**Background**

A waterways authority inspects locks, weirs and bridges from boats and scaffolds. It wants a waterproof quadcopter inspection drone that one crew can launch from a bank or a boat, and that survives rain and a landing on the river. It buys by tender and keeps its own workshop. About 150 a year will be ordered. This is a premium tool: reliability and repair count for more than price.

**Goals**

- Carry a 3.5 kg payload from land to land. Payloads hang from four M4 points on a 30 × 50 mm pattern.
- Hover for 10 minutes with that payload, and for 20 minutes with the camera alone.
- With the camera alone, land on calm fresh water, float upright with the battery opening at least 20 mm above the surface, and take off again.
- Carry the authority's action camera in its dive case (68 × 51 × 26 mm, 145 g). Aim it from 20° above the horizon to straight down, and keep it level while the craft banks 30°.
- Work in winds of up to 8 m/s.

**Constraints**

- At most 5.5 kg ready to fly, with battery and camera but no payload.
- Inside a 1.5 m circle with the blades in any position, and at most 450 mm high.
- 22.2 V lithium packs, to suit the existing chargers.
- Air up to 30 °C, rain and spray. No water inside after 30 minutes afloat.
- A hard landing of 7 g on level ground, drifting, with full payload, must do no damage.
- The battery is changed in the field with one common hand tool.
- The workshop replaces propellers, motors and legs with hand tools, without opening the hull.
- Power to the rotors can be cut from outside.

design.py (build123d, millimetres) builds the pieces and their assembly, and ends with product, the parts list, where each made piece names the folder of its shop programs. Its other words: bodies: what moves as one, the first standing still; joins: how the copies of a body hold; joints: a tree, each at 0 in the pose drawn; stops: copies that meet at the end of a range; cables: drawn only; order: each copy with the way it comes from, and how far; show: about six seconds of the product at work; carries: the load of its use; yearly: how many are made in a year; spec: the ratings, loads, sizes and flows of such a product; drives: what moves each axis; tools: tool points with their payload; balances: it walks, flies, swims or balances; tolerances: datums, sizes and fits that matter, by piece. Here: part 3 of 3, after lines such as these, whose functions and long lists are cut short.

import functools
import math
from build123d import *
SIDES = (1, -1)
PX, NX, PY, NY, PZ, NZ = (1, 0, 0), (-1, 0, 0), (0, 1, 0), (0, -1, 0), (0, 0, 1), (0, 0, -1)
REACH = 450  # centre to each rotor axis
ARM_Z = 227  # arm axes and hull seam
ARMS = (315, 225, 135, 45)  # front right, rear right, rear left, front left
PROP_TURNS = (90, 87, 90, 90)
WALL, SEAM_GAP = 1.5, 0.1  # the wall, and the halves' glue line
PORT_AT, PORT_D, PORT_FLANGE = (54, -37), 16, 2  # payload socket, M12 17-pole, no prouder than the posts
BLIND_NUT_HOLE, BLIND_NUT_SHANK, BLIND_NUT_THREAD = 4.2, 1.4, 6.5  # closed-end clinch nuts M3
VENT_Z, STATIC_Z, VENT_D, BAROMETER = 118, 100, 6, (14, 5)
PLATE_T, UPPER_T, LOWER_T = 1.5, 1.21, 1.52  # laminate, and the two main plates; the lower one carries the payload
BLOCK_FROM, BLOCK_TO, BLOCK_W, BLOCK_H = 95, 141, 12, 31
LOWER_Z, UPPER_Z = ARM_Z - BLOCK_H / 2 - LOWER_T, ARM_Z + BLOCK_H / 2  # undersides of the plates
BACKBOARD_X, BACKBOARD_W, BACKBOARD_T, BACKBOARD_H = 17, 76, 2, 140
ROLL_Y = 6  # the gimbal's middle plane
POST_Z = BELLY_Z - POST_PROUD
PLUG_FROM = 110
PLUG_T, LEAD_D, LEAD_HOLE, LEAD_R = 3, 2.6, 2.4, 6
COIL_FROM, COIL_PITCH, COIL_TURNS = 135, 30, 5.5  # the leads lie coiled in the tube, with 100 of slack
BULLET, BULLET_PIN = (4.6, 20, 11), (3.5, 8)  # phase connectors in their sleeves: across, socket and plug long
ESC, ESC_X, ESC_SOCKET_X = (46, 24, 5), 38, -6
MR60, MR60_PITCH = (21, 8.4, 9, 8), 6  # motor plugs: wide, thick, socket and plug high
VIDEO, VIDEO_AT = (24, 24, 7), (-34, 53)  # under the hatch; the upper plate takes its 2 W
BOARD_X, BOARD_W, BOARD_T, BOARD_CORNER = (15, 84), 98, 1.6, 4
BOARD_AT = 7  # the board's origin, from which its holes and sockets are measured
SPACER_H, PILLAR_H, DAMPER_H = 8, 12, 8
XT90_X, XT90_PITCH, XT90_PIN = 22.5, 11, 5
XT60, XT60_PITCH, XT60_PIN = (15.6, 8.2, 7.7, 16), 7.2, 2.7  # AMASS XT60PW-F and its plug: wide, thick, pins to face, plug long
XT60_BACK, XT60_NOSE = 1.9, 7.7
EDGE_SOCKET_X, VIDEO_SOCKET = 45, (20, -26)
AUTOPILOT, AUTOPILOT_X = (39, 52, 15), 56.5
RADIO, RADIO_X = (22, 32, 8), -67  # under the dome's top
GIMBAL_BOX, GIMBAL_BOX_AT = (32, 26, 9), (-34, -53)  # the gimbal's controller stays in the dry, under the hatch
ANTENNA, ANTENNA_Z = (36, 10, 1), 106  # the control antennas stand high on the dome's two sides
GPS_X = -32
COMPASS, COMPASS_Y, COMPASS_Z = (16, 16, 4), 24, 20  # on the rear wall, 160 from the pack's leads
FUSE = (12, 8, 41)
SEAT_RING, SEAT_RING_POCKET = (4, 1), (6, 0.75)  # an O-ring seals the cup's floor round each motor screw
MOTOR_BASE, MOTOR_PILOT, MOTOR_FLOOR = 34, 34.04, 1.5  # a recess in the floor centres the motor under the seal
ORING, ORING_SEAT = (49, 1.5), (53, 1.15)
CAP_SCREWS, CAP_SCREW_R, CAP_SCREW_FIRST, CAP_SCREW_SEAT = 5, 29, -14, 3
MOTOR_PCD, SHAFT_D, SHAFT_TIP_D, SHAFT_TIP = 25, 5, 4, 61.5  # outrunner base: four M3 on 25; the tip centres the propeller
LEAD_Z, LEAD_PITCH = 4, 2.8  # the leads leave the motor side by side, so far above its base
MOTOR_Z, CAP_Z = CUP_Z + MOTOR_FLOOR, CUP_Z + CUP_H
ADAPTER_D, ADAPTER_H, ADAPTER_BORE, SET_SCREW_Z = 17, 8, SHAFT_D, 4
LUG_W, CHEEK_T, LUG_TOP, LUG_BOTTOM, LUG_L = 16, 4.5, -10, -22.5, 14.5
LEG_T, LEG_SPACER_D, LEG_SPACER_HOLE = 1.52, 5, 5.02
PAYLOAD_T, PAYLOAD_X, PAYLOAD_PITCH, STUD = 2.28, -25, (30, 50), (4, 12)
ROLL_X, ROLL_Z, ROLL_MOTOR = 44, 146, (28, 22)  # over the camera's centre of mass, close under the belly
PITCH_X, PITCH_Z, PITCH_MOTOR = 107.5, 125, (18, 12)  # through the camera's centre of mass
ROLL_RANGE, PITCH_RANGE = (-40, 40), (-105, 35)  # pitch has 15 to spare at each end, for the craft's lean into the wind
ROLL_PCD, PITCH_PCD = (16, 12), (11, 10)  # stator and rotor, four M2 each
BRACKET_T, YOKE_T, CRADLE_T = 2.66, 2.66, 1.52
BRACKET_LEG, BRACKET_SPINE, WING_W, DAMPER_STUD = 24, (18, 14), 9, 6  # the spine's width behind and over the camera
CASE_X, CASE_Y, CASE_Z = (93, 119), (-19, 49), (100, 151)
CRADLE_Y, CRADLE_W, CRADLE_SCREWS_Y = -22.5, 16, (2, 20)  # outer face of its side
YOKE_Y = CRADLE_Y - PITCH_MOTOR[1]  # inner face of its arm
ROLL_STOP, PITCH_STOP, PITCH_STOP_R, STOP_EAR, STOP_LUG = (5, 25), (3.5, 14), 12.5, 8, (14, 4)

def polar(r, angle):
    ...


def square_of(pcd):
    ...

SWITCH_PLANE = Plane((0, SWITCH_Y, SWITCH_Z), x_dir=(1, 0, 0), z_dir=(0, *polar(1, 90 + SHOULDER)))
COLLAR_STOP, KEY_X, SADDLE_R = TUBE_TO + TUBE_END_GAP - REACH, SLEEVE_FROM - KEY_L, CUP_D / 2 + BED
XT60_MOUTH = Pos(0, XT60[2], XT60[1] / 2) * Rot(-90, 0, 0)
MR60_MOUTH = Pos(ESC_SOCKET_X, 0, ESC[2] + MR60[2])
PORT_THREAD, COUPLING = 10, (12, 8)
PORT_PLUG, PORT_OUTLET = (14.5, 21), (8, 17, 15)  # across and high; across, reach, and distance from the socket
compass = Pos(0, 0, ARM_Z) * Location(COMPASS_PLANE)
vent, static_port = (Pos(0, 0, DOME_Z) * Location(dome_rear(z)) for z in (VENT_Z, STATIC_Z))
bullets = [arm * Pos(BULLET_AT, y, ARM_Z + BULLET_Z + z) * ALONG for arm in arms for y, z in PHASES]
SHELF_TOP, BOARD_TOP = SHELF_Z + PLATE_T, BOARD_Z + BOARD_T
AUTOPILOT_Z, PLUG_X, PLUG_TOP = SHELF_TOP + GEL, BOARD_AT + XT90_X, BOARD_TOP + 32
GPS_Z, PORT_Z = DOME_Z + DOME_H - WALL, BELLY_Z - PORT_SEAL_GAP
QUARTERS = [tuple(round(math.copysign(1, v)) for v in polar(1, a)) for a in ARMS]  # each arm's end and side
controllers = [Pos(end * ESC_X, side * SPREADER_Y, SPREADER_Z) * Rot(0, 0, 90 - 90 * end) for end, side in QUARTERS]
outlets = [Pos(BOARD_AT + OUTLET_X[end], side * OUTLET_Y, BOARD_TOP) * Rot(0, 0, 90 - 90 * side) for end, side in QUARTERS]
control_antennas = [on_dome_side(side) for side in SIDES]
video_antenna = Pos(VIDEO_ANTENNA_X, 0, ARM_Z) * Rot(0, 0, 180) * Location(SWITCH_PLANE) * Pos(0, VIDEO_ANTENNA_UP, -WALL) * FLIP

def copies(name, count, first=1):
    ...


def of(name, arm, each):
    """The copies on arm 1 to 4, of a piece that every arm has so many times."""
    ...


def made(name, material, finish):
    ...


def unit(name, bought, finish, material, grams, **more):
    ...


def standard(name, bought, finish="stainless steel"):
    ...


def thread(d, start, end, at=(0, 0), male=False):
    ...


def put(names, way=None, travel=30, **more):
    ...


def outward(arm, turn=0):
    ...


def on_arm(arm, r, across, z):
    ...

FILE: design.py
def on(place, *point):
    return tuple((place * Pos(*point)).position)


def normal(place):
    return tuple(place.z_axis.direction)


def cable(d, colour, points, body="frame"):
    return {"d": d, "finish": f"{colour} rubber", "through": [list(p) if len(p) == 3 else [body, *p] for p in points]}


def ribbon(colours, across, points):
    """Cores side by side, at the pitch of the board's sockets."""
    return [cable(1.1, colour, [(tuple(Vector(at) + Vector(across) * 1.25 * (k - (len(colours) - 1) / 2)), way) for at, way in points])
            for k, colour in enumerate(colours)]


def propeller_of(arm):
    return f"Propeller {'CCW' if arm % 2 else 'CW'}-{(arm + 1) // 2}"


FOUR = (1, 2, 3, 4)
WHITE, CARBON, BLACK = "#f4f3ef plastic", "#26262a plastic", "#17171a anodised"
LAMINATE, ALUMINIUM, SHEET, FIN_STOCK = "phenolic laminate", "aluminium 6061-T6", "aluminium 5052-H32", "aluminium 3003-H14"
MOTOR = "brushless outrunner motor 4116, 340 rpm/V, 22.2 V 650 W, 200 C winding, N45UH magnets"
BEARING, BULLETS = "ball bearing 695-2RS, 5 x 13 x 4, FKM seals, 180 C grease", "gold bullet connector pair 3.5 mm, 50 A, sleeved"
ROLL_UNIT, PITCH_UNIT = (f"waterproof brushless gimbal motor {size}, IP67, potted, sealed bearings, hollow shaft, 12 V {watts} W" for size, watts in ((2212, 5), (1506, 2)))
CAMERA_UNIT, CONTROLLER = "action camera in dive case with potted lead, 5 V 3 W", "brushless speed controller 6S 40 A, coated, with MR60 connector pair"
XT90, XT60_PAIR, PORT = "XT90 connector pair, 90 A, 120 A burst", "XT60 connector pair, angled XT60PW-F and cable plug, 45 A", "M12 17-pole panel connector pair with anti-rotation flat, IP68, 1.5 A"


def gimbal_motor(name, bought, size, pcd, grams):
    return [unit(f"{name} stator", bought, BLACK, "aluminium", grams[0], threads=[thread(2, 0, 4, at) for at in square_of(pcd[0])]),
            unit(f"{name} rotor", bought, BLACK, "aluminium", grams[1], threads=[thread(2, size[1], size[1] - 3.6, at) for at in square_of(pcd[1])])]


pieces = dict([
    *[made(name, "ASA", WHITE) for name in ("Lower hull", "Upper hull", "Dome", "Seam strip", "Socket liner")],
    *[made(name, LAMINATE, CARBON) for name in ("Frame web", "Battery tray", "Backboard", "Autopilot shelf")],
    *[made(name, ALUMINIUM, BLACK) for name in ("Arm tube", "Pod collar", "Payload plate", "Leg plate", "Leg web", "Leg clamp", "Clamp cap")],
    *[made(name, ALUMINIUM, "aluminium") for name in ("Lower plate", "Upper plate", "Pod cap", "Propeller adapter", "Payload post", "Root block")],
    made("Heat spreader", FIN_STOCK, BLACK),
    *[made(name, SHEET, BLACK) for name in ("Clamp ring", "Roll bracket", "Yoke", "Cradle")],
    *[made(name, SHEET, "aluminium") for name in ("Backing ring", "Spreader frame")],
    made("Pod cup", ALUMINIUM, "#ececec paint"),
    *[made(name, "foam", "#d9d2b8 foam") for name in ("Gasket", "Spreader gasket")],
    made("Tube plug", "rubber NBR", "black rubber"),
    made("Battery pad", "foam", "black foam"),
    made("Power board", "FR4", "green plastic"),
    *[unit(f"Propeller {hand}", f"carbon propeller 18 x 5.5 {hand}, balanced", CARBON, "carbon fibre", 31) for hand in ("CCW", "CW")],
    unit("Motor stator", MOTOR, "copper", "steel", 92, threads=[thread(3, 0, 6, at) for at in square_of(MOTOR_PCD)]),
    unit("Motor rotor", MOTOR, BLACK, "steel", 48),
    unit("Motor shaft", MOTOR, "stainless steel", "stainless steel 420", 9),
    unit("Bearing outer ring", BEARING, "stainless steel", "stainless steel", 1.7),
    unit("Bearing inner ring", BEARING, "stainless steel", "stainless steel", 0.7),
    unit("Bearing shim", "shim ring DIN 988 5 x 7 x 0.5", "stainless steel", "stainless steel", 0.07),
    unit("Shaft clip", "circlip DIN 471 5 x 0.6", "stainless steel", "stainless spring steel 301", 0.08),
    standard("Set screw", "ISO4026 M3x6"),
    unit("Shaft seal", "shaft lip seal 5 x 9 x 2 FKM", "black rubber", "rubber FKM", 0.2),
    unit("Screw seal", "bonded sealing washer M3, 3.05 x 6.4 x 1, stainless with FKM lip", "stainless steel", "stainless steel", 0.15),
    unit("Sealant bead", "neutral-cure silicone sealant", "#c4d8e6 rubber", "silicone", 0.6),
    unit("Phase socket", BULLETS, "black plastic", "brass", 0.75),
    unit("Phase plug", BULLETS, "black plastic", "brass", 0.55),
    unit("Speed controller", CONTROLLER, "#1d3f8c plastic", "FR4", 26),
    unit("Motor plug", CONTROLLER, "yellow plastic", "PA6", 4),
    unit("Battery", "lithium polymer battery 6S 22.2 V 12000 mAh 15C, with protection board and thermistor", "#3a3d44 plastic", "plastic", 1530),
    unit("Battery strap", "hook-and-loop strap 20 x 330", "red fabric", "fabric", 4),
    unit("Battery socket", XT90, "yellow plastic", "PA6", 7),
    unit("Battery plug", XT90, "yellow plastic", "PA6", 8),
    *[unit(name, XT60_PAIR, "yellow plastic", "PA6", 3.5) for name in ("Controller socket", "Controller plug")],
    unit("Main fuse", "MIDI fuse 125 A 32 V, in a shrink sleeve", "red plastic", "plastic", 6),
    unit("Flight controller", "flight controller with gyroscopes and accelerometers, 5 V 2.5 W", "dark grey plastic", "plastic", 32),
    unit("Barometer", "potted barometer module with a sealing ring round its port, 5 V 0.05 W", "black plastic", "plastic", 1.5),
    unit("Satellite receiver", "GNSS receiver, 5 V 0.4 W", "black plastic", "plastic", 16),
    unit("Compass", "three-axis compass module, 5 V 0.05 W", "black plastic", "plastic", 2),
    unit("Radio receiver", "diversity radio control receiver 2.4 GHz, 5 V 0.3 W", "black plastic", "plastic", 8),
    unit("Control antenna", "adhesive dipole antenna 2.4 GHz", "black plastic", "plastic", 1),
    unit("Video antenna", "adhesive dipole antenna 5.8 GHz", "black plastic", "plastic", 1),
    unit("Video transmitter", "video transmitter 5.8 GHz, 12 V 2 W", "aluminium", "aluminium", 11),
    unit("Gimbal controller", "two-axis brushless gimbal controller with camera supply, 12 V 1 W", "dark grey plastic", "plastic", 16),
    unit("Cradle sensor", "inertial sensor module, potted, 3.3 V", "black plastic", "plastic", 1),
    unit("Power switch", "sealed round rocker switch, 20 mm hole, 30 V 3 A, IP67", "black rubber", "plastic", 6),
    unit("Axle grommet", "silicone sleeve grommet 2.7 x 3.2 x 2", "black rubber", "silicone", 0.01),
    unit("Lead grommet", "silicone sleeve grommet 7.5 x 9.5 x 2", "black rubber", "silicone", 0.06),
    unit("Vent membrane", "adhesive PTFE vent membrane 12 mm", "white plastic", "plastic", 0.1),
    unit("Pod vent", "adhesive PTFE vent membrane 8 mm", "white plastic", "plastic", 0.02),
    unit("Payload socket", PORT, "black plastic", "PA6", 6, threads=[thread(PORT_D, 0, -PORT_THREAD, male=True), thread(COUPLING[0], PORT_FLANGE, PORT_FLANGE - COUPLING[1])]),
    unit("Payload plug", PORT, "black plastic", "PA6", 9, threads=[thread(COUPLING[0], 0, -COUPLING[1], male=True)]),
    unit("Socket seal", "sealing washer 16 x 20 x 1 EPDM", "black rubber", "rubber EPDM", 0.2),
    unit("Socket nut", "lock nut M16 x 1.5", "white plastic", "PA6", 0.5, threads=[thread(PORT_D, 0, 3)]),
    unit("Gimbal damper", "soft silicone bobbin damper 8 x 8, 2.5 N/mm, M3 male-female", "black rubber", "silicone", 1.3,
         threads=[thread(3, 0, -DAMPER_STUD, male=True), thread(3, DAMPER_H, DAMPER_H - 4.5)]),
    unit("Shelf damper", "self-adhesive silicone gel pad 6 x 6 x 6", "#9db8d2 rubber", "silicone", 0.2),
    *[unit(name, "closed-end self-clinching nut M3", "stainless steel", "stainless steel", 0.65,
           threads=[thread(3, -BLIND_NUT_SHANK, BLIND_NUT_THREAD - BLIND_NUT_SHANK)]) for name in ("Hatch insert", "Spreader insert")],
    unit("Board spacer", "hexagon standoff M3 x 8 female-female", "aluminium", "aluminium", 0.4, threads=[thread(3, 0, SPACER_H)]),
    unit("Gasket stop", "plain spacer 3.2 x 6 x 5", "aluminium", "aluminium", 0.27),
    unit("Spreader stop", "plain spacer 3.2 x 6 x 3.5", "aluminium", "aluminium", 0.19),
    unit("Catch sleeve", "plain spacer 3.2 x 5 x 12", "aluminium", "aluminium", 0.37),
    unit("Catch washer", "large washer ISO 7093 M3", "stainless steel", "stainless steel", 0.35),
    unit("Hatch screw", "truss head screw M3 x 12, cross recess, with nylon locking patch", "stainless steel", "stainless steel", 0.9, threads=[thread(3, 0, -12, male=True)]),
    unit("Roll stop", "round standoff M2.5 x 25 female-female", BLACK, "aluminium", 1, threads=[thread(2.5, 0, ROLL_STOP[1])]),
    unit("Pitch stop", "round standoff M2 x 14 female-female", BLACK, "aluminium", 0.25, threads=[thread(2, 0, PITCH_STOP[1])]),
    unit("Board pillar", "hexagon standoff M3 x 12 male-female", "aluminium", "aluminium", 0.8, threads=[thread(3, 0, -5, male=True), thread(3, PILLAR_H, PILLAR_H - 6)]),
    unit("Leg spacer", "round standoff M2.5 x 16 female-female", "aluminium", "aluminium", 0.6, threads=[thread(2.5, 0, LUG_W)]),
    *gimbal_motor("Roll", ROLL_UNIT, ROLL_MOTOR, ROLL_PCD, (32, 19)),
    *gimbal_motor("Pitch", PITCH_UNIT, PITCH_MOTOR, PITCH_PCD, (7, 5)),
    unit("Camera case", CAMERA_UNIT, "clear", "PC", 56, threads=[thread(3, CASE_Z[1], CASE_Z[1] - 4.4, (PITCH_X, y)) for y in CRADLE_SCREWS_Y]),
    unit("Camera", CAMERA_UNIT, "#3c3a42 plastic", "plastic", 76),
    unit("Camera plug", CAMERA_UNIT, "black plastic", "plastic", 1),
    unit("Lens frame", CAMERA_UNIT, "black plastic", "plastic", 5),
    unit("Case latch", CAMERA_UNIT, "black plastic", "plastic", 7),
    standard("Payload stud", "STUD M4x12"),
    standard("Leg washer", "ISO7089 M3"),
    *[standard(name, "ISO7380 M3x5") for name in ("Spacer screw", "Shelf screw", "Camera screw")],
    *[standard(name, "ISO7380 M3x6") for name in ("Post screw", "Damper screw")],
    standard("Payload screw", "ISO7380 M3x8"),
    standard("Catch screw", "ISO7380 M3x20"),
    *[standard(name, "ISO7380 M2.5x8", "blackened stainless steel") for name in ("Leg screw", "Roll stop screw")],
    standard("Spreader screw", "ISO7380 M3x10"),
    standard("Motor screw", "ISO7380 M3x12"),
    standard("Propeller screw", "ISO7380 M3x10", "blackened stainless steel"),
    standard("Leg bolt", "ISO4762 M3x6"),
    standard("Cap screw", "ISO4762 M2x8"),
    standard("Clamp screw", "ISO7380 M3x12", "blackened stainless steel"),
    *[standard(name, "ISO7045 M2x6", "blackened stainless steel") for name in ("Roll stator screw", "Roll rotor screw", "Pitch stator screw", "Pitch stop screw")],
    standard("Pitch rotor screw", "ISO7045 M2x4"),
    standard("Damper nut", "ISO4032 M3"),
    *[standard(name, "ISO2338 3x8") for name in ("Root pin", "Collar pin")],
    standard("Plate pin", "ISO2338 3x6"),
    *[(name, {"bought": f"ORING {bore}x{cord}", "finish": "black rubber", "material": "rubber FKM"}) for name, (bore, cord) in (("Cap O-ring", ORING), ("Seat O-ring", SEAT_RING))],
])

# Glue is gap-filling methacrylate; in the warm pod collars it is 120 C epoxy, and on silicone it is silicone sealant.
# Screws into metal take medium thread-locker; the hatch screws, undone for each pack, have a locking patch instead.
HALVES = ("Lower hull-1", "Upper hull-1")
CLINCHED_WET = ("press", "glue")  # a dry clinch would weep
joins = [
    [*HALVES, "glue"],
    *[[name, half, "glue"] for name in copies("Seam strip", 4) + copies("Socket liner", 4) for half in HALVES],
    *[[name, "Upper hull-1", "glue"] for name in ("Backing ring-1", "Compass-1", "Video antenna-1", *copies("Gasket stop", 8))],
    *[[name, "Dome-1", "glue"] for name in (*copies("Vent membrane", 2), "Barometer-1", *copies("Control antenna", 2))],
    ["Power switch-1", "Upper hull-1", "glue"],  # snapped in on a bed of sealant
    *[[insert, "Backing ring-1", how] for insert in copies("Hatch insert", 8) for how in CLINCHED_WET],
    *[[insert, f"Spreader frame-{k}", how] for k in (1, 2) for insert in of("Spreader insert", k, 6) for how in CLINCHED_WET],
    *[[name, "Payload plate-1", "press"] for name in copies("Payload stud", 4)],
    *[[name, "Lower hull-1", "glue"] for name in ("Battery tray-1", *copies("Payload post", 5), *copies("Spreader frame", 2), *copies("Spreader stop", 12))],
    *[[name, "Battery tray-1", "glue"] for name in ("Battery pad-1", "Backboard-1", *copies("Payload post", 5))],
    *[["Payload socket-1", name, "glue"] for name in ("Lower hull-1", "Battery tray-1")],
    *[[name, plate, "glue"] for name in ("Backboard-1", *copies("Root block", 4), *copies("Frame web", 4)) for plate in ("Lower plate-1", "Upper plate-1")],
    *[[f"Speed controller-{k}", f"Heat spreader-{(k + 1) // 2}", "glue"] for k in FOUR],  # thermal adhesive
    ["Video transmitter-1", "Upper plate-1", "glue"],  # thermal adhesive
    *[[strap, name, "tie"] for strap in copies("Battery strap", 2) for name in ("Battery-1", "Backboard-1")],  # hook and loop
    *[[name, "Power board-1", "solder"] for name in ("Battery socket-1", *copies("Controller socket", 4))],
    ["Main fuse-1", "Battery plug-1", "solder"],
    *[[pad, name, "glue"] for pad in copies("Shelf damper", 4) for name in ("Autopilot shelf-1", "Flight controller-1")],
    *[[f"{name}-1", f"{base}-1", "glue"] for name, base in (  # waterproof foam tape, which peels off
        ("Satellite receiver", "Dome"), ("Radio receiver", "Dome"), ("Gimbal controller", "Upper plate"), ("Cradle sensor", "Cradle"))],
    *[[grommet, name, "glue"] for grommet, name in zip(copies("Axle grommet", 3), ("Yoke-1", "Cradle-1", "Roll bracket-1"))],
    ["Camera plug-1", "Camera case-1", "glue"],
]
for k in FOUR:
    joins += [[f"Arm tube-{k}", f"{name}-{k}", "glue"] for name in ("Root block", "Tube plug", "Socket liner", "Pod collar", "Collar pin")]
    joins += [[f"Arm tube-{k}", half, "glue"] for half in HALVES]
    joins += [[f"Socket liner-{k}", f"Seam strip-{n}", "glue"] for n in (k, k % 4 + 1)]
    joins += [[name, f"Root block-{k}", "press"] for name in of("Root pin", k, 2) + of("Plate pin", k, 2)]
    joins += [[f"Collar pin-{k}", f"Pod collar-{k}", "press"]]
    joins += [[f"Arm tube-{k}", name, "clamp"] for name in (f"Leg clamp-{k}", f"Clamp cap-{k}")]
    joins += [[name, plate, "glue"] for name in of("Leg web", k, 3) for plate in of("Leg plate", k, 2)]
    joins += [[f"Sealant bead-{k}", f"{name}-{k}", "glue"] for name in ("Pod collar", "Pod cup")]  # it is cut to take the pod off
    joins += [[f"Lead grommet-{k}", f"Pod cup-{k}", "glue"], [f"Pod vent-{k}", f"Tube plug-{k}", "glue"]]
    joins += [[ring, f"Motor stator-{k}", "press"] for ring in of("Bearing outer ring", k, 2)]
    joins += [[ring, f"Motor shaft-{k}", "press"] for ring in of("Bearing inner ring", k, 2)]
    joins += [[f"Shaft clip-{k}", f"Motor shaft-{k}", "snap"], [f"Shaft seal-{k}", f"Pod cap-{k}", "press"]]


def arm_steps(k):
    """A whole arm, built on the bench. The motor goes into its loose cup while its short leads are drawn out through the slot; they are plugged
    to the arm's leads in front of the collar, and the connectors are pushed back into the tube as the pod is set on its seat."""
    out, inward = outward(k), outward(k, 180)
    return [
        # A tube through the empty lower seat backs the upper inner ring as the shaft is pressed in. The lower bearing follows under a punch
        # that bears on both its rings, with the stator held by its base and the shaft's tip backed, so that no ball carries a pressing force.
        {"group": f"motor {k}", "steps": [
            put(f"Motor stator-{k}"),
            put([f"Bearing {ring} ring-{2 * k}" for ring in ("outer", "inner")], PZ),
            put([f"Motor rotor-{k}", f"Motor shaft-{k}"], PZ),
            put([f"Bearing {ring} ring-{2 * k - 1}" for ring in ("outer", "inner")], NZ),
            put(f"Bearing shim-{k}", NZ), put(f"Shaft clip-{k}", NZ)]},
        {"group": f"cap {k}", "steps": [put(f"Pod cap-{k}"), put(f"Shaft seal-{k}", PZ)]},
        {"group": f"pod {k}", "steps": [put(f"Pod cup-{k}"), put(f"@motor {k}", PZ, 40), put(f"Lead grommet-{k}", inward, 5)]},
        {"group": f"tube plug {k}", "steps": [put(f"Tube plug-{k}"), put(f"Pod vent-{k}", out, 5)]},
        {"group": f"arm {k}", "steps": [
            put(f"Arm tube-{k}"), put(f"Pod collar-{k}", out, 40), put(f"Collar pin-{k}", NZ), put(f"@tube plug {k}", inward),
            *[put(list(pair), out, 120) for pair in zip(of("Phase socket", k, 3), of("Phase plug", k, 3))],
            put(of("Seat O-ring", k, 4), PZ), put(f"Sealant bead-{k}", in_place="poured"),
            put(f"@pod {k}", path=[(*out[:2], 1), (0, 0, 30)]), put(of("Screw seal", k, 4), NZ), put(of("Motor screw", k, 4), NZ),
            put(f"Socket liner-{k}", inward, 130), put(f"Root block-{k}", inward, 60),
            put([f"Root pin-{2 * k - 1}", f"Plate pin-{2 * k - 1}"], PZ), put([f"Root pin-{2 * k}", f"Plate pin-{2 * k}"], NZ),
            put(f"Cap O-ring-{k}", PZ, 40), put(f"@cap {k}", PZ, 40), put(of("Cap screw", k, CAP_SCREWS), PZ),
            put(f"Propeller adapter-{k}", PZ),
            *[put(name, outward(k, PROP_TURNS[k - 1] + 90 * side)) for name, side in zip(of("Set screw", k, 2), SIDES)]]},
    ]


def leg_steps(k):
    left, right = outward(k, 90), outward(k, -90)
    return [
        {"group": f"saddle {k}", "steps": [put(f"Leg clamp-{k}"), put(f"Leg spacer-{k}", left)]},
        {"group": f"leg {k}", "steps": [
            put(f"Leg plate-{2 * k}"), put(of("Leg web", k, 3), left), put(f"@saddle {k}", left), put(f"Leg plate-{2 * k - 1}", left),
            put(f"Leg washer-{2 * k - 1}", left), put([*copies("Leg screw", 2, 4 * k - 3), f"Leg bolt-{2 * k - 1}"], left),
            put(f"Leg washer-{2 * k}", right), put([*copies("Leg screw", 2, 4 * k - 1), f"Leg bolt-{2 * k}"], right)]},
        put(f"@leg {k}", NZ), put(f"Clamp cap-{k}", PZ), put(of("Clamp screw", k, 2), PZ),
    ]


def spreader_steps(k):
    """The motors are plugged in from above, while the hull is still open."""
    return [
        {"group": f"controllers {k}", "steps": [put(f"Heat spreader-{k}"), put(of("Speed controller", k, 2), PZ)]},
        put(f"Spreader gasket-{k}", NZ), put(f"@controllers {k}", NZ), put(of("Spreader screw", k, 6), NZ), put(of("Motor plug", k, 2), PZ, 60),
    ]


order = [
    *[step for k in FOUR for step in arm_steps(k)],
    {"group": "upper plate", "steps": [put("Upper plate-1"), put(copies("Board spacer", 4), PZ), put(copies("Spacer screw", 4), NZ)]},
    # The frame cures on a fixture that holds the posts and the four pods; the hull is then bonded round it, and locates nothing.
    {"group": "frame", "steps": [
        put("Lower plate-1"), put(copies("Payload post", 5), NZ), put(copies("Post screw", 5), PZ),
        *[put(f"@arm {k}", PZ) for k in FOUR], put(copies("Frame web", 4), PZ), put("@upper plate", PZ)]},
    {"group": "backing", "steps": [put("Backing ring-1"), put(copies("Hatch insert", 8), NZ)]},
    {"group": "deck", "steps": [
        put("Upper hull-1"), put("@backing", NZ, 50), put(copies("Gasket stop", 8), PZ), put("Power switch-1", tuple(SWITCH_PLANE.z_dir)),
        put("Compass-1", PX, 10), put("Video antenna-1", NZ)]},
    *[{"group": f"nuts {k}", "steps": [put(f"Spreader frame-{k}"), put(of("Spreader insert", k, 6), PZ)]} for k in (1, 2)],
    put("Lower hull-1"), put("@nuts 1", PZ, 60), put("@nuts 2", PZ, 60), put(copies("Spreader stop", 12), NZ), put("Battery tray-1", PZ, 60),
    put("Socket seal-1", NZ), put("Payload socket-1", NZ), put("Socket nut-1", PZ, 60),
    put("Battery pad-1", PZ, 60), put(copies("Seam strip", 4), PZ), put("@frame", PZ, 60),
    *[step for k in (1, 2) for step in spreader_steps(k)],
    put("@deck", PZ, 60),
    *[step for k in FOUR for step in leg_steps(k)],
    put("Backboard-1", PZ, 100), put(["Video transmitter-1", "Gimbal controller-1"], PZ),
    {"group": "power", "steps": [put("Power board-1"), put(["Battery socket-1", *copies("Controller socket", 4)], PZ)]},
    put("@power", PZ, 120), put(copies("Board pillar", 4), PZ),
    *[put(f"Controller plug-{k}", path=[(0, side * (XT60_NOSE + 0.5), 0), (-6, 0, 0), (0, 0, 40)]) for k, (_, side) in zip(FOUR, QUARTERS)],
    put("Autopilot shelf-1", PZ), put(copies("Shelf screw", 4), PZ), put(copies("Shelf damper", 4), PZ), put("Flight controller-1", PZ),
    {"group": "camera", "steps": [
        put(["Pitch stator-1", "Pitch rotor-1"]), put("Cradle-1", PY), put(copies("Pitch rotor screw", 4), PY), put(["Cradle sensor-1", "Axle grommet-2"], PY),
        put(["Camera case-1", "Camera-1", "Camera plug-1", "Lens frame-1", "Case latch-1"], NZ, 60), put(copies("Camera screw", 2), PZ)]},
    {"group": "yoke", "steps": [put("Yoke-1"), put(copies("Roll stop", 2), NX), put(copies("Roll stop screw", 2), PX), put("Pitch stop-1", PY), put("Pitch stop screw-1", NY)]},
    {"group": "carrier", "steps": [put("Payload plate-1"), put(copies("Payload stud", 4), PZ)]},
    {"group": "gimbal", "steps": [
        put("Roll bracket-1"), put(copies("Gimbal damper", 4), PZ), put(copies("Damper nut", 4), NZ),
        put(["Roll stator-1", "Roll rotor-1"], PX, 90), put(copies("Roll stator screw", 4), NX), put("@yoke", PX, 90), put(copies("Roll rotor screw", 4), PX),
        put("Axle grommet-3", NX, 10), put("@carrier", PZ), put(copies("Damper screw", 4), PZ),
        put("@camera", path=[(0, PITCH_STOP[1] + 1, 0), (0, 0, -60)]), put([*copies("Pitch stator screw", 4), "Axle grommet-1"], NY)]},
    put("@gimbal", NZ, 40), put(copies("Payload screw", 4), NZ), put("Catch sleeve-1", NZ, 90), put("Catch washer-1", NZ, 80), put("Catch screw-1", NZ, 100),
    put("Payload plug-1", NZ),
    put("Battery-1", PZ, 200), put(copies("Battery strap", 2), in_place="tied"),
    {"group": "plug", "steps": [put("Battery plug-1"), put("Main fuse-1", PZ)]}, put("@plug", PZ),
    {"group": "dome", "steps": [
        put("Dome-1"), put(copies("Vent membrane", 2), NX, 10), put("Barometer-1", path=[(10, 0, 0), (0, 0, -120)]),
        *[put(name, path=[(0, -10 * side, 0), (0, 0, -130)]) for name, side in zip(copies("Control antenna", 2), SIDES)],
        put(["Satellite receiver-1", "Radio receiver-1"], NZ, 140)]},
    put("Gasket-1", PZ, 120), put("@dome", PZ, 120), put("Clamp ring-1", PZ, 140), put(copies("Hatch screw", 8), PZ),
    *[step for k in FOUR for step in (put(propeller_of(k), PZ), put(of("Propeller screw", k, 2), PZ))],
]


def coil(k, hole):
    """A lead's slack, wound along the tube from the angle of its hole in the plug."""
    lean, points = COIL_PITCH / (2 * math.pi * LEAD_R), []
    for n in range(round(4 * COIL_TURNS) + 1):
        (down, across), (fall, drift) = polar(LEAD_R, hole + 90 * n), polar(1, hole + 90 * n + 90)
        points.append((on_arm(k, COIL_FROM + n * COIL_PITCH / 4, across, ARM_Z - down), on_arm(k, lean, drift, -fall)))
    return [(points[0][0], outward(k)), *points[1:-1], (points[-1][0], outward(k))]


def arm_cables(k):
    """Three leads through the arm and three on the motor, two supply leads and the signal lead of one speed controller."""
    (end, side), esc, outlet, out = QUARTERS[k - 1], controllers[k - 1], outlets[k - 1], outward(k)
    leads = []
    for n, hole, colour, bullet in zip((-1, 0, 1), (120, 0, 240), ("red", "yellow", "black"), bullets[3 * k - 3:]):
        down, across = polar(LEAD_R, hole)
        lane = -n * end * side
        x, y, z = on(esc * MR60_MOUTH, lane * MR60_PITCH, 0, MR60[3])
        leads.append(cable(LEAD_D, colour, [
            ((x, y, z), PZ), ((x, side * 90, 213), (0, side, 0)), ((x, side * 104, 225), PZ), ((x, side * 92, 236), (0, -side, 0)),
            ((x, side * (74 + lane), 231), (0, -side, -0.3)), ((end * (48 + 2 * lane), side * (60 + 4 * lane), ARM_Z - down), (end, 0, 0)),
            *[(on_arm(k, r, across, ARM_Z - down), out) for r in (BLOCK_FROM, PLUG_FROM + 10)], *coil(k, hole), (on(bullet, 0, 0, -BULLET[1]), out)]))
        leads.append(cable(LEAD_D, colour, [(on(bullet, 0, 0, BULLET[2]), out),
                                            *[(on_arm(k, REACH + x, n * LEAD_PITCH, MOTOR_Z + LEAD_Z), out) for x in (COLLAR_STOP - 5, 0.2 - MOTOR_BASE / 2)]]))
    for colour, pole in zip(("red", "black"), SIDES):
        lane = pole * side  # the plugs of the right side are turned round
        start, pad = on(outlet * XT60_MOUTH, -pole * XT60_PITCH / 2, 0, XT60[3]), on(esc, 14 - 3 * lane * end, 0, ESC[2])
        run = [((64 - 2 * lane, side * 90, 251), (-0.2, side, -0.4)), ((60 - 2 * lane, side * 118, 228), NZ), ((56 - 2 * lane, side * 100, 208), (0, -side, -0.2))] if end > 0 else \
              [((18 - 2 * lane, side * (83 - 3 * lane), 252), NX), ((-34, side * (86 - 2 * lane), 250 - 2 * lane), NX), ((pad[0], side * (92 - 2 * lane), 222), NZ)]
        leads.append(cable(3.2, colour, [(start, (0, side, 0)), *run, (pad, NZ)]))
    leads.append(cable(1.4, "white", [(on(esc, 3 - ESC[0] / 2, 0, ESC[2]), PZ), ((end * 17, side * 90, 202), (0, side, 0)), ((end * 17, side * 104, 214), PZ),
                                      ((end * 17, side * 88, 226), (0, -side, 0)), ((end * 16, side * 72, 242), PZ), ((8 + 6 * end, side * (54 + 2 * end), 272), (0.7, -side * 0.5, 0.5)),
                                      ((AUTOPILOT_X + 3 * end, side * AUTOPILOT[1] / 2, AUTOPILOT_Z + 11), (0.3, -side, 0))]))
    return leads


def dome_core(k, colour, start):
    """One core of the loop beside the pack, from a receiver to the flight controller."""
    out, (x, y, z) = 1.25 * k, start
    return cable(1.1, colour, [((x - out, y, z), PY), ((-49 - out, 34, 378), NZ), ((-47 - out, 42, 310), NZ), ((-30, 48, 287 - out), PX), ((out - 13, 46, 310), PZ),
                               ((12, 42, 337 - out), (1, -0.2, 0)), ((46 - out, 24, 317), (0.5, -0.5, -1)), ((56 - out, 14, AUTOPILOT_Z + AUTOPILOT[2]), NZ)])


def coax(points, antenna):
    return cable(1.2, "grey", [*points, (on(antenna, 0, 0, ANTENNA[2]), tuple(-v for v in normal(antenna)))])


# Rails:  22.2 V from the pack, 114 A peak: 10 AWG leads, 125 A fuse, XT90, shunts and MOSFET switch on the power board, XT60 and 14 AWG to each 40 A controller.
#         12 V, 2 A, fused, from the power board: video transmitter and gimbal controller, which feeds the camera; 1.1 A in all.
#         5 V, 1 A, fused, from the power board: flight controller, which feeds compass, barometer, satellite and radio receivers, 0.7 A in all.
# Rotors: each motor, 28.5 A peak and 13 A a lead in loaded hover, has three short 16 AWG silicone leads with bullet plugs.
#         These meet the arm's leads in the tube, whose coil lets them be drawn out at the collar to change a motor; two are crossed for a clockwise rotor.
#         The arm's leads end in an MR60 plug on the controller.
#         Each controller takes a signal lead from the flight controller. Motor, supply and signal leads each have slack for a spreader to drop 40.
# Gimbal: its controller takes the aiming command from the flight controller; one cable joins it to the payload socket, which has 12 V and a command to spare.
#         Two leads leave the plug: one to the roll motor, and the looped multicore for pitch motor, cradle sensor, camera supply and video.
# Dome:   the barometer plugs into the satellite receiver's bus. That lead and the radio receiver's hang in one loop, so that the dome lifts clear
#         of the pack and lies aside; the antenna leads stay within the dome.
# Stop:   the rocker switch holds the MOSFET gates on; off, it cuts every rail. The battery plug is the isolator.
SOCKET_X, PORT_TOP, BOX_Z = BOARD_AT + EDGE_SOCKET_X, PORT_Z + PORT_THREAD, UPPER_Z + UPPER_T + 4

AUTOPILOT_REAR, BOX_FRONT, RADIO_Z = AUTOPILOT_X - AUTOPILOT[0] / 2, GIMBAL_BOX_AT[0] + GIMBAL_BOX[0] / 2, GPS_Z - RADIO[2] / 2
LEADS_X, LEADS_Z = PORT_AT[0] - PORT_OUTLET[1], PORT_Z - PORT_FLANGE - PORT_OUTLET[2]
cables = [
    *[lead for k in FOUR for lead in arm_cables(k)],
    *[cable(5, colour, [((BACKBOARD_X, y, 366), PX), ((PLUG_X + 4, y, 350), NZ), ((PLUG_X, y, z), NZ)])
      for colour, y, z in (("red", XT90_PITCH / 2, PLUG_TOP + FUSE[2]), ("black", -XT90_PITCH / 2, PLUG_TOP))],
    *[cable(1.2, colour, [(tuple(SWITCH_PLANE.from_local_coords((3 * side, 0, -19)) + Vector(0, 0, ARM_Z)), tuple(-SWITCH_PLANE.z_dir)),
                          ((14, -108 - side, 233 + 2 * side), (1, 0, 0.3)), ((40 + side, -96 - side, 248), (0.6, 1, 0.3)), ((SOCKET_X + 0.65 * side, -BOARD_W / 2, BOARD_TOP + 2), PY)])
      for colour, side in zip(("red", "white"), SIDES)],
    *ribbon(("red", "yellow", "blue", "black"), NX, [((SOCKET_X, BOARD_W / 2, BOARD_TOP + 2), PY), ((SOCKET_X, 56, 263), PZ), ((SOCKET_X - 3, 40, AUTOPILOT_Z + 4), NY),
                                                     ((SOCKET_X - 3, AUTOPILOT[1] / 2, AUTOPILOT_Z + 4), NY)]),
    *[dome_core(k, colour, (GPS_X - 9, 19, GPS_Z - 5)) for k, colour in enumerate(("red", "yellow", "blue", "black"))],
    *[dome_core(k, colour, (RADIO_X + 11, RADIO[1] / 2, RADIO_Z)) for k, colour in enumerate(("red", "black", "white"), 4)],
    *ribbon(("red", "yellow", "blue", "black"), PY, [(on(static_port, 0, 0, -WALL - BAROMETER[1]), PX), ((-78, 0, 380), PZ), ((-66, 0, 390), PX),
                                                     ((GPS_X - 19, 0, GPS_Z - 7), (1, 0, 0.5))]),
    cable(1.6, "grey", [(on(compass, 0, 0, COMPASS[2]), PX), ((-80, 37, 249), PX), ((-10, 37, 256), (1, 0, 0.4)), ((22, 41, 270), (1, -0.4, 0.3)),
                        ((AUTOPILOT_REAR, 20, AUTOPILOT_Z + 4), PX)]),
    *[coax([((RADIO_X + 9, side * RADIO[1] / 2, RADIO_Z), (0, side, 0)), ((-44, side * 30, 390), (1, side * 0.3, -0.7))], antenna) for side, antenna in zip(SIDES, control_antennas)],
    coax([((VIDEO_AT[0] - VIDEO[0] / 2, VIDEO_AT[1], BOX_Z), NX), ((-64, 76, 250), PY), ((-56, 100, 248), (0.4, 1, 0))], video_antenna),
    *ribbon(("red", "black", "yellow"), PZ, [((VIDEO_AT[0] + VIDEO[0] / 2, VIDEO_AT[1], BOX_Z), PX), ((12, 45, 272), (1, -0.3, 0.6)), ((22, 30, 276), NY), ((22, -10, 274), NY),
                                             ((BOARD_AT + VIDEO_SOCKET[0], VIDEO_SOCKET[1], BOARD_TOP + 3), (0.2, -0.3, -1))]),
    *ribbon(("red", "black", "yellow"), PY, [((BOARD_AT + BOARD_X[1], 0, BOARD_TOP + 2), PX), ((98, -2, 250), (0, -0.3, -1)), ((88, -10, 245), (-1, -0.7, 0)),
                                             ((45, -42, 245), (-1, -0.3, 0)), ((BOX_FRONT, GIMBAL_BOX_AT[1] + 6, BOX_Z - 1), NX)]),
    cable(1.1, "white", [((AUTOPILOT_REAR, -20, AUTOPILOT_Z + 4), NX), ((20, -43, 274), (-1, -0.4, -0.3)), ((BOX_FRONT, GIMBAL_BOX_AT[1] + 10, BOX_Z + 2), NX)]),
    cable(4.4, "grey", [((BOX_FRONT, GIMBAL_BOX_AT[1] - 7, BOX_Z), PX), ((7, -76, 245), (0.2, -1, -0.3)), ((9, -96, 222), NZ), ((10, -74, 204), (0.2, 1, 0)),
                        ((38, -49, 206), (1, 0.6, 0)), ((*PORT_AT, PORT_TOP), NZ)]),
    cable(1.6, "black", [((LEADS_X, PORT_AT[1] + 1.5, LEADS_Z), NX), ((24, -22, 157), (-0.1, 1, -0.4)), ((ROLL_X - 8, ROLL_Y, ROLL_Z), PX), ((ROLL_X + 2, ROLL_Y, ROLL_Z), PX)]),
    cable(2.4, "black", [((LEADS_X, PORT_AT[1] - 1.5, LEADS_Z), NX), ((29, -49, 165), NY), ((38, -58, 160.5), (0.8, 0, -0.6)), ((45, -55, 149), (0.35, 0.25, -0.9)),
                         ((53, -50, 133), (0.55, 0.15, -0.83)), ((84, -51, 115.5), PX), ("yoke", (102, -49, 120.5), (0.8, 0.45, 0.45)),
                         ("yoke", (PITCH_X, YOKE_Y - YOKE_T, PITCH_Z), PY), ("yoke", (PITCH_X, YOKE_Y + 1, PITCH_Z), PY)]),
    cable(2, "black", [("yoke", (PITCH_X, YOKE_Y + 1, PITCH_Z), PY), ("camera", (PITCH_X, CASE_Y[0], PITCH_Z), PY)]),
    cable(0.8, "black", [((PITCH_X, CASE_Y[0] - 1, PITCH_Z + 1), PZ), ((PITCH_X, CASE_Y[0] - 1, PITCH_Z + 9), PZ)], "camera"),
]

product = {
    "name": "Waterproof inspection quadcopter",
    "yearly": 150,
    "pieces": pieces,
    "bodies": {
        "frame": ["Lower hull-1"],
        **{f"rotor {k}": [f"Motor rotor-{k}", f"Motor shaft-{k}", *of("Bearing inner ring", k, 2), f"Bearing shim-{k}", f"Shaft clip-{k}", f"Propeller adapter-{k}",
                          *of("Set screw", k, 2), propeller_of(k), *of("Propeller screw", k, 2)] for k in FOUR},
        "yoke": ["Yoke-1", "Axle grommet-1", "Roll rotor-1", "Pitch stator-1", *copies("Roll rotor screw", 4), *copies("Pitch stator screw", 4),
                 *copies("Roll stop", 2), *copies("Roll stop screw", 2), "Pitch stop-1", "Pitch stop screw-1"],
        "camera": ["Cradle-1", "Pitch rotor-1", *copies("Pitch rotor screw", 4), "Cradle sensor-1", "Axle grommet-2", "Camera case-1", "Camera-1", "Camera plug-1",
                   "Lens frame-1", "Case latch-1", *copies("Camera screw", 2)],
    },
    "joins": joins,
    "tolerances": {"Propeller adapter": {"features": [{"at": [ADAPTER_BORE / 2, 0, SET_SCREW_Z], "size": "H7", "ra": 0.8}]}},
    "joints": [
        *[{"name": f"rotor {k}", "type": "hinge", "on": "frame", "moves": f"rotor {k}", "at": on_arm(k, REACH, 0, MOTOR_Z + 13), "axis": PZ if k % 2 else NZ} for k in FOUR],
        {"name": "gimbal roll", "type": "hinge", "on": "frame", "moves": "yoke", "at": [ROLL_X + ROLL_MOTOR[1] / 2, ROLL_Y, ROLL_Z], "axis": PX, "range": ROLL_RANGE},
        {"name": "gimbal pitch", "type": "hinge", "on": "yoke", "moves": "camera", "at": [PITCH_X, YOKE_Y + PITCH_MOTOR[1] / 2, PITCH_Z], "axis": NY, "range": PITCH_RANGE},
    ],
    "stops": [*[{"joint": "gimbal roll", "at": at, "between": [pin, "Roll bracket-1"]} for at, pin in zip(ROLL_RANGE, ("Roll stop-2", "Roll stop-1"))],
              *[{"joint": "gimbal pitch", "at": at, "between": ["Cradle-1", "Pitch stop-1"]} for at in PITCH_RANGE]],
    "drives": [
        *[{"joint": f"rotor {k}", "by": [f"Motor stator-{k}", f"Motor rotor-{k}"], "rated": 0.52, "peak": 0.8, "speed": 36900} for k in FOUR],
        # The camera's weight asks 0.026 N m at full roll, and under 0.001 N m in pitch; full thrust without payload is 3 g.
        {"joint": "gimbal roll", "by": ["Roll stator-1", "Roll rotor-1"], "rated": 0.075, "peak": 0.12, "speed": 100},
        {"joint": "gimbal pitch", "by": ["Pitch stator-1", "Pitch rotor-1"], "rated": 0.012, "peak": 0.02, "speed": 100},
    ],
    "tools": [{"on": "Payload plate-1", "at": [PAYLOAD_X, 0, POST_Z - PAYLOAD_T], "payload_kg": 3.5}],
    "balances": True,
    "carries": [{"on": copies("Payload stud", 4), "newtons": 34.3}],
    "cables": cables,
    "order": order,
    "show": [{"move": {**{f"rotor {k}": turns * 360 for k in FOUR}, "gimbal roll": roll, "gimbal pitch": pitch}, "seconds": seconds, "steady": True}
             for turns, roll, pitch, seconds in ((2, 0, 15, 1), (6, 0, -90, 1.5), (9, 30, -45, 1.2), (13, -30, -20, 1.4), (15, 0, 0, 1))],
    "spec": {"grams": 4200, "volts": 22.2, "loads": [
        {"on": "Pod cup-1", "newtons": 36, "way": PZ},  # peak thrust; the four arms and legs are alike
        # a 7 g landing with full payload, drifting: 70 N up and 12 N across on each plate
        *[{"on": name, "newtons": 71, "way": (*polar(12 / 70, ARMS[0] + 90), 1), "at": on_arm(1, 277, side * (LUG_W + LEG_T) / 2, 0)}
          for name, side in zip(of("Leg plate", 1, 2), SIDES)]]},
}
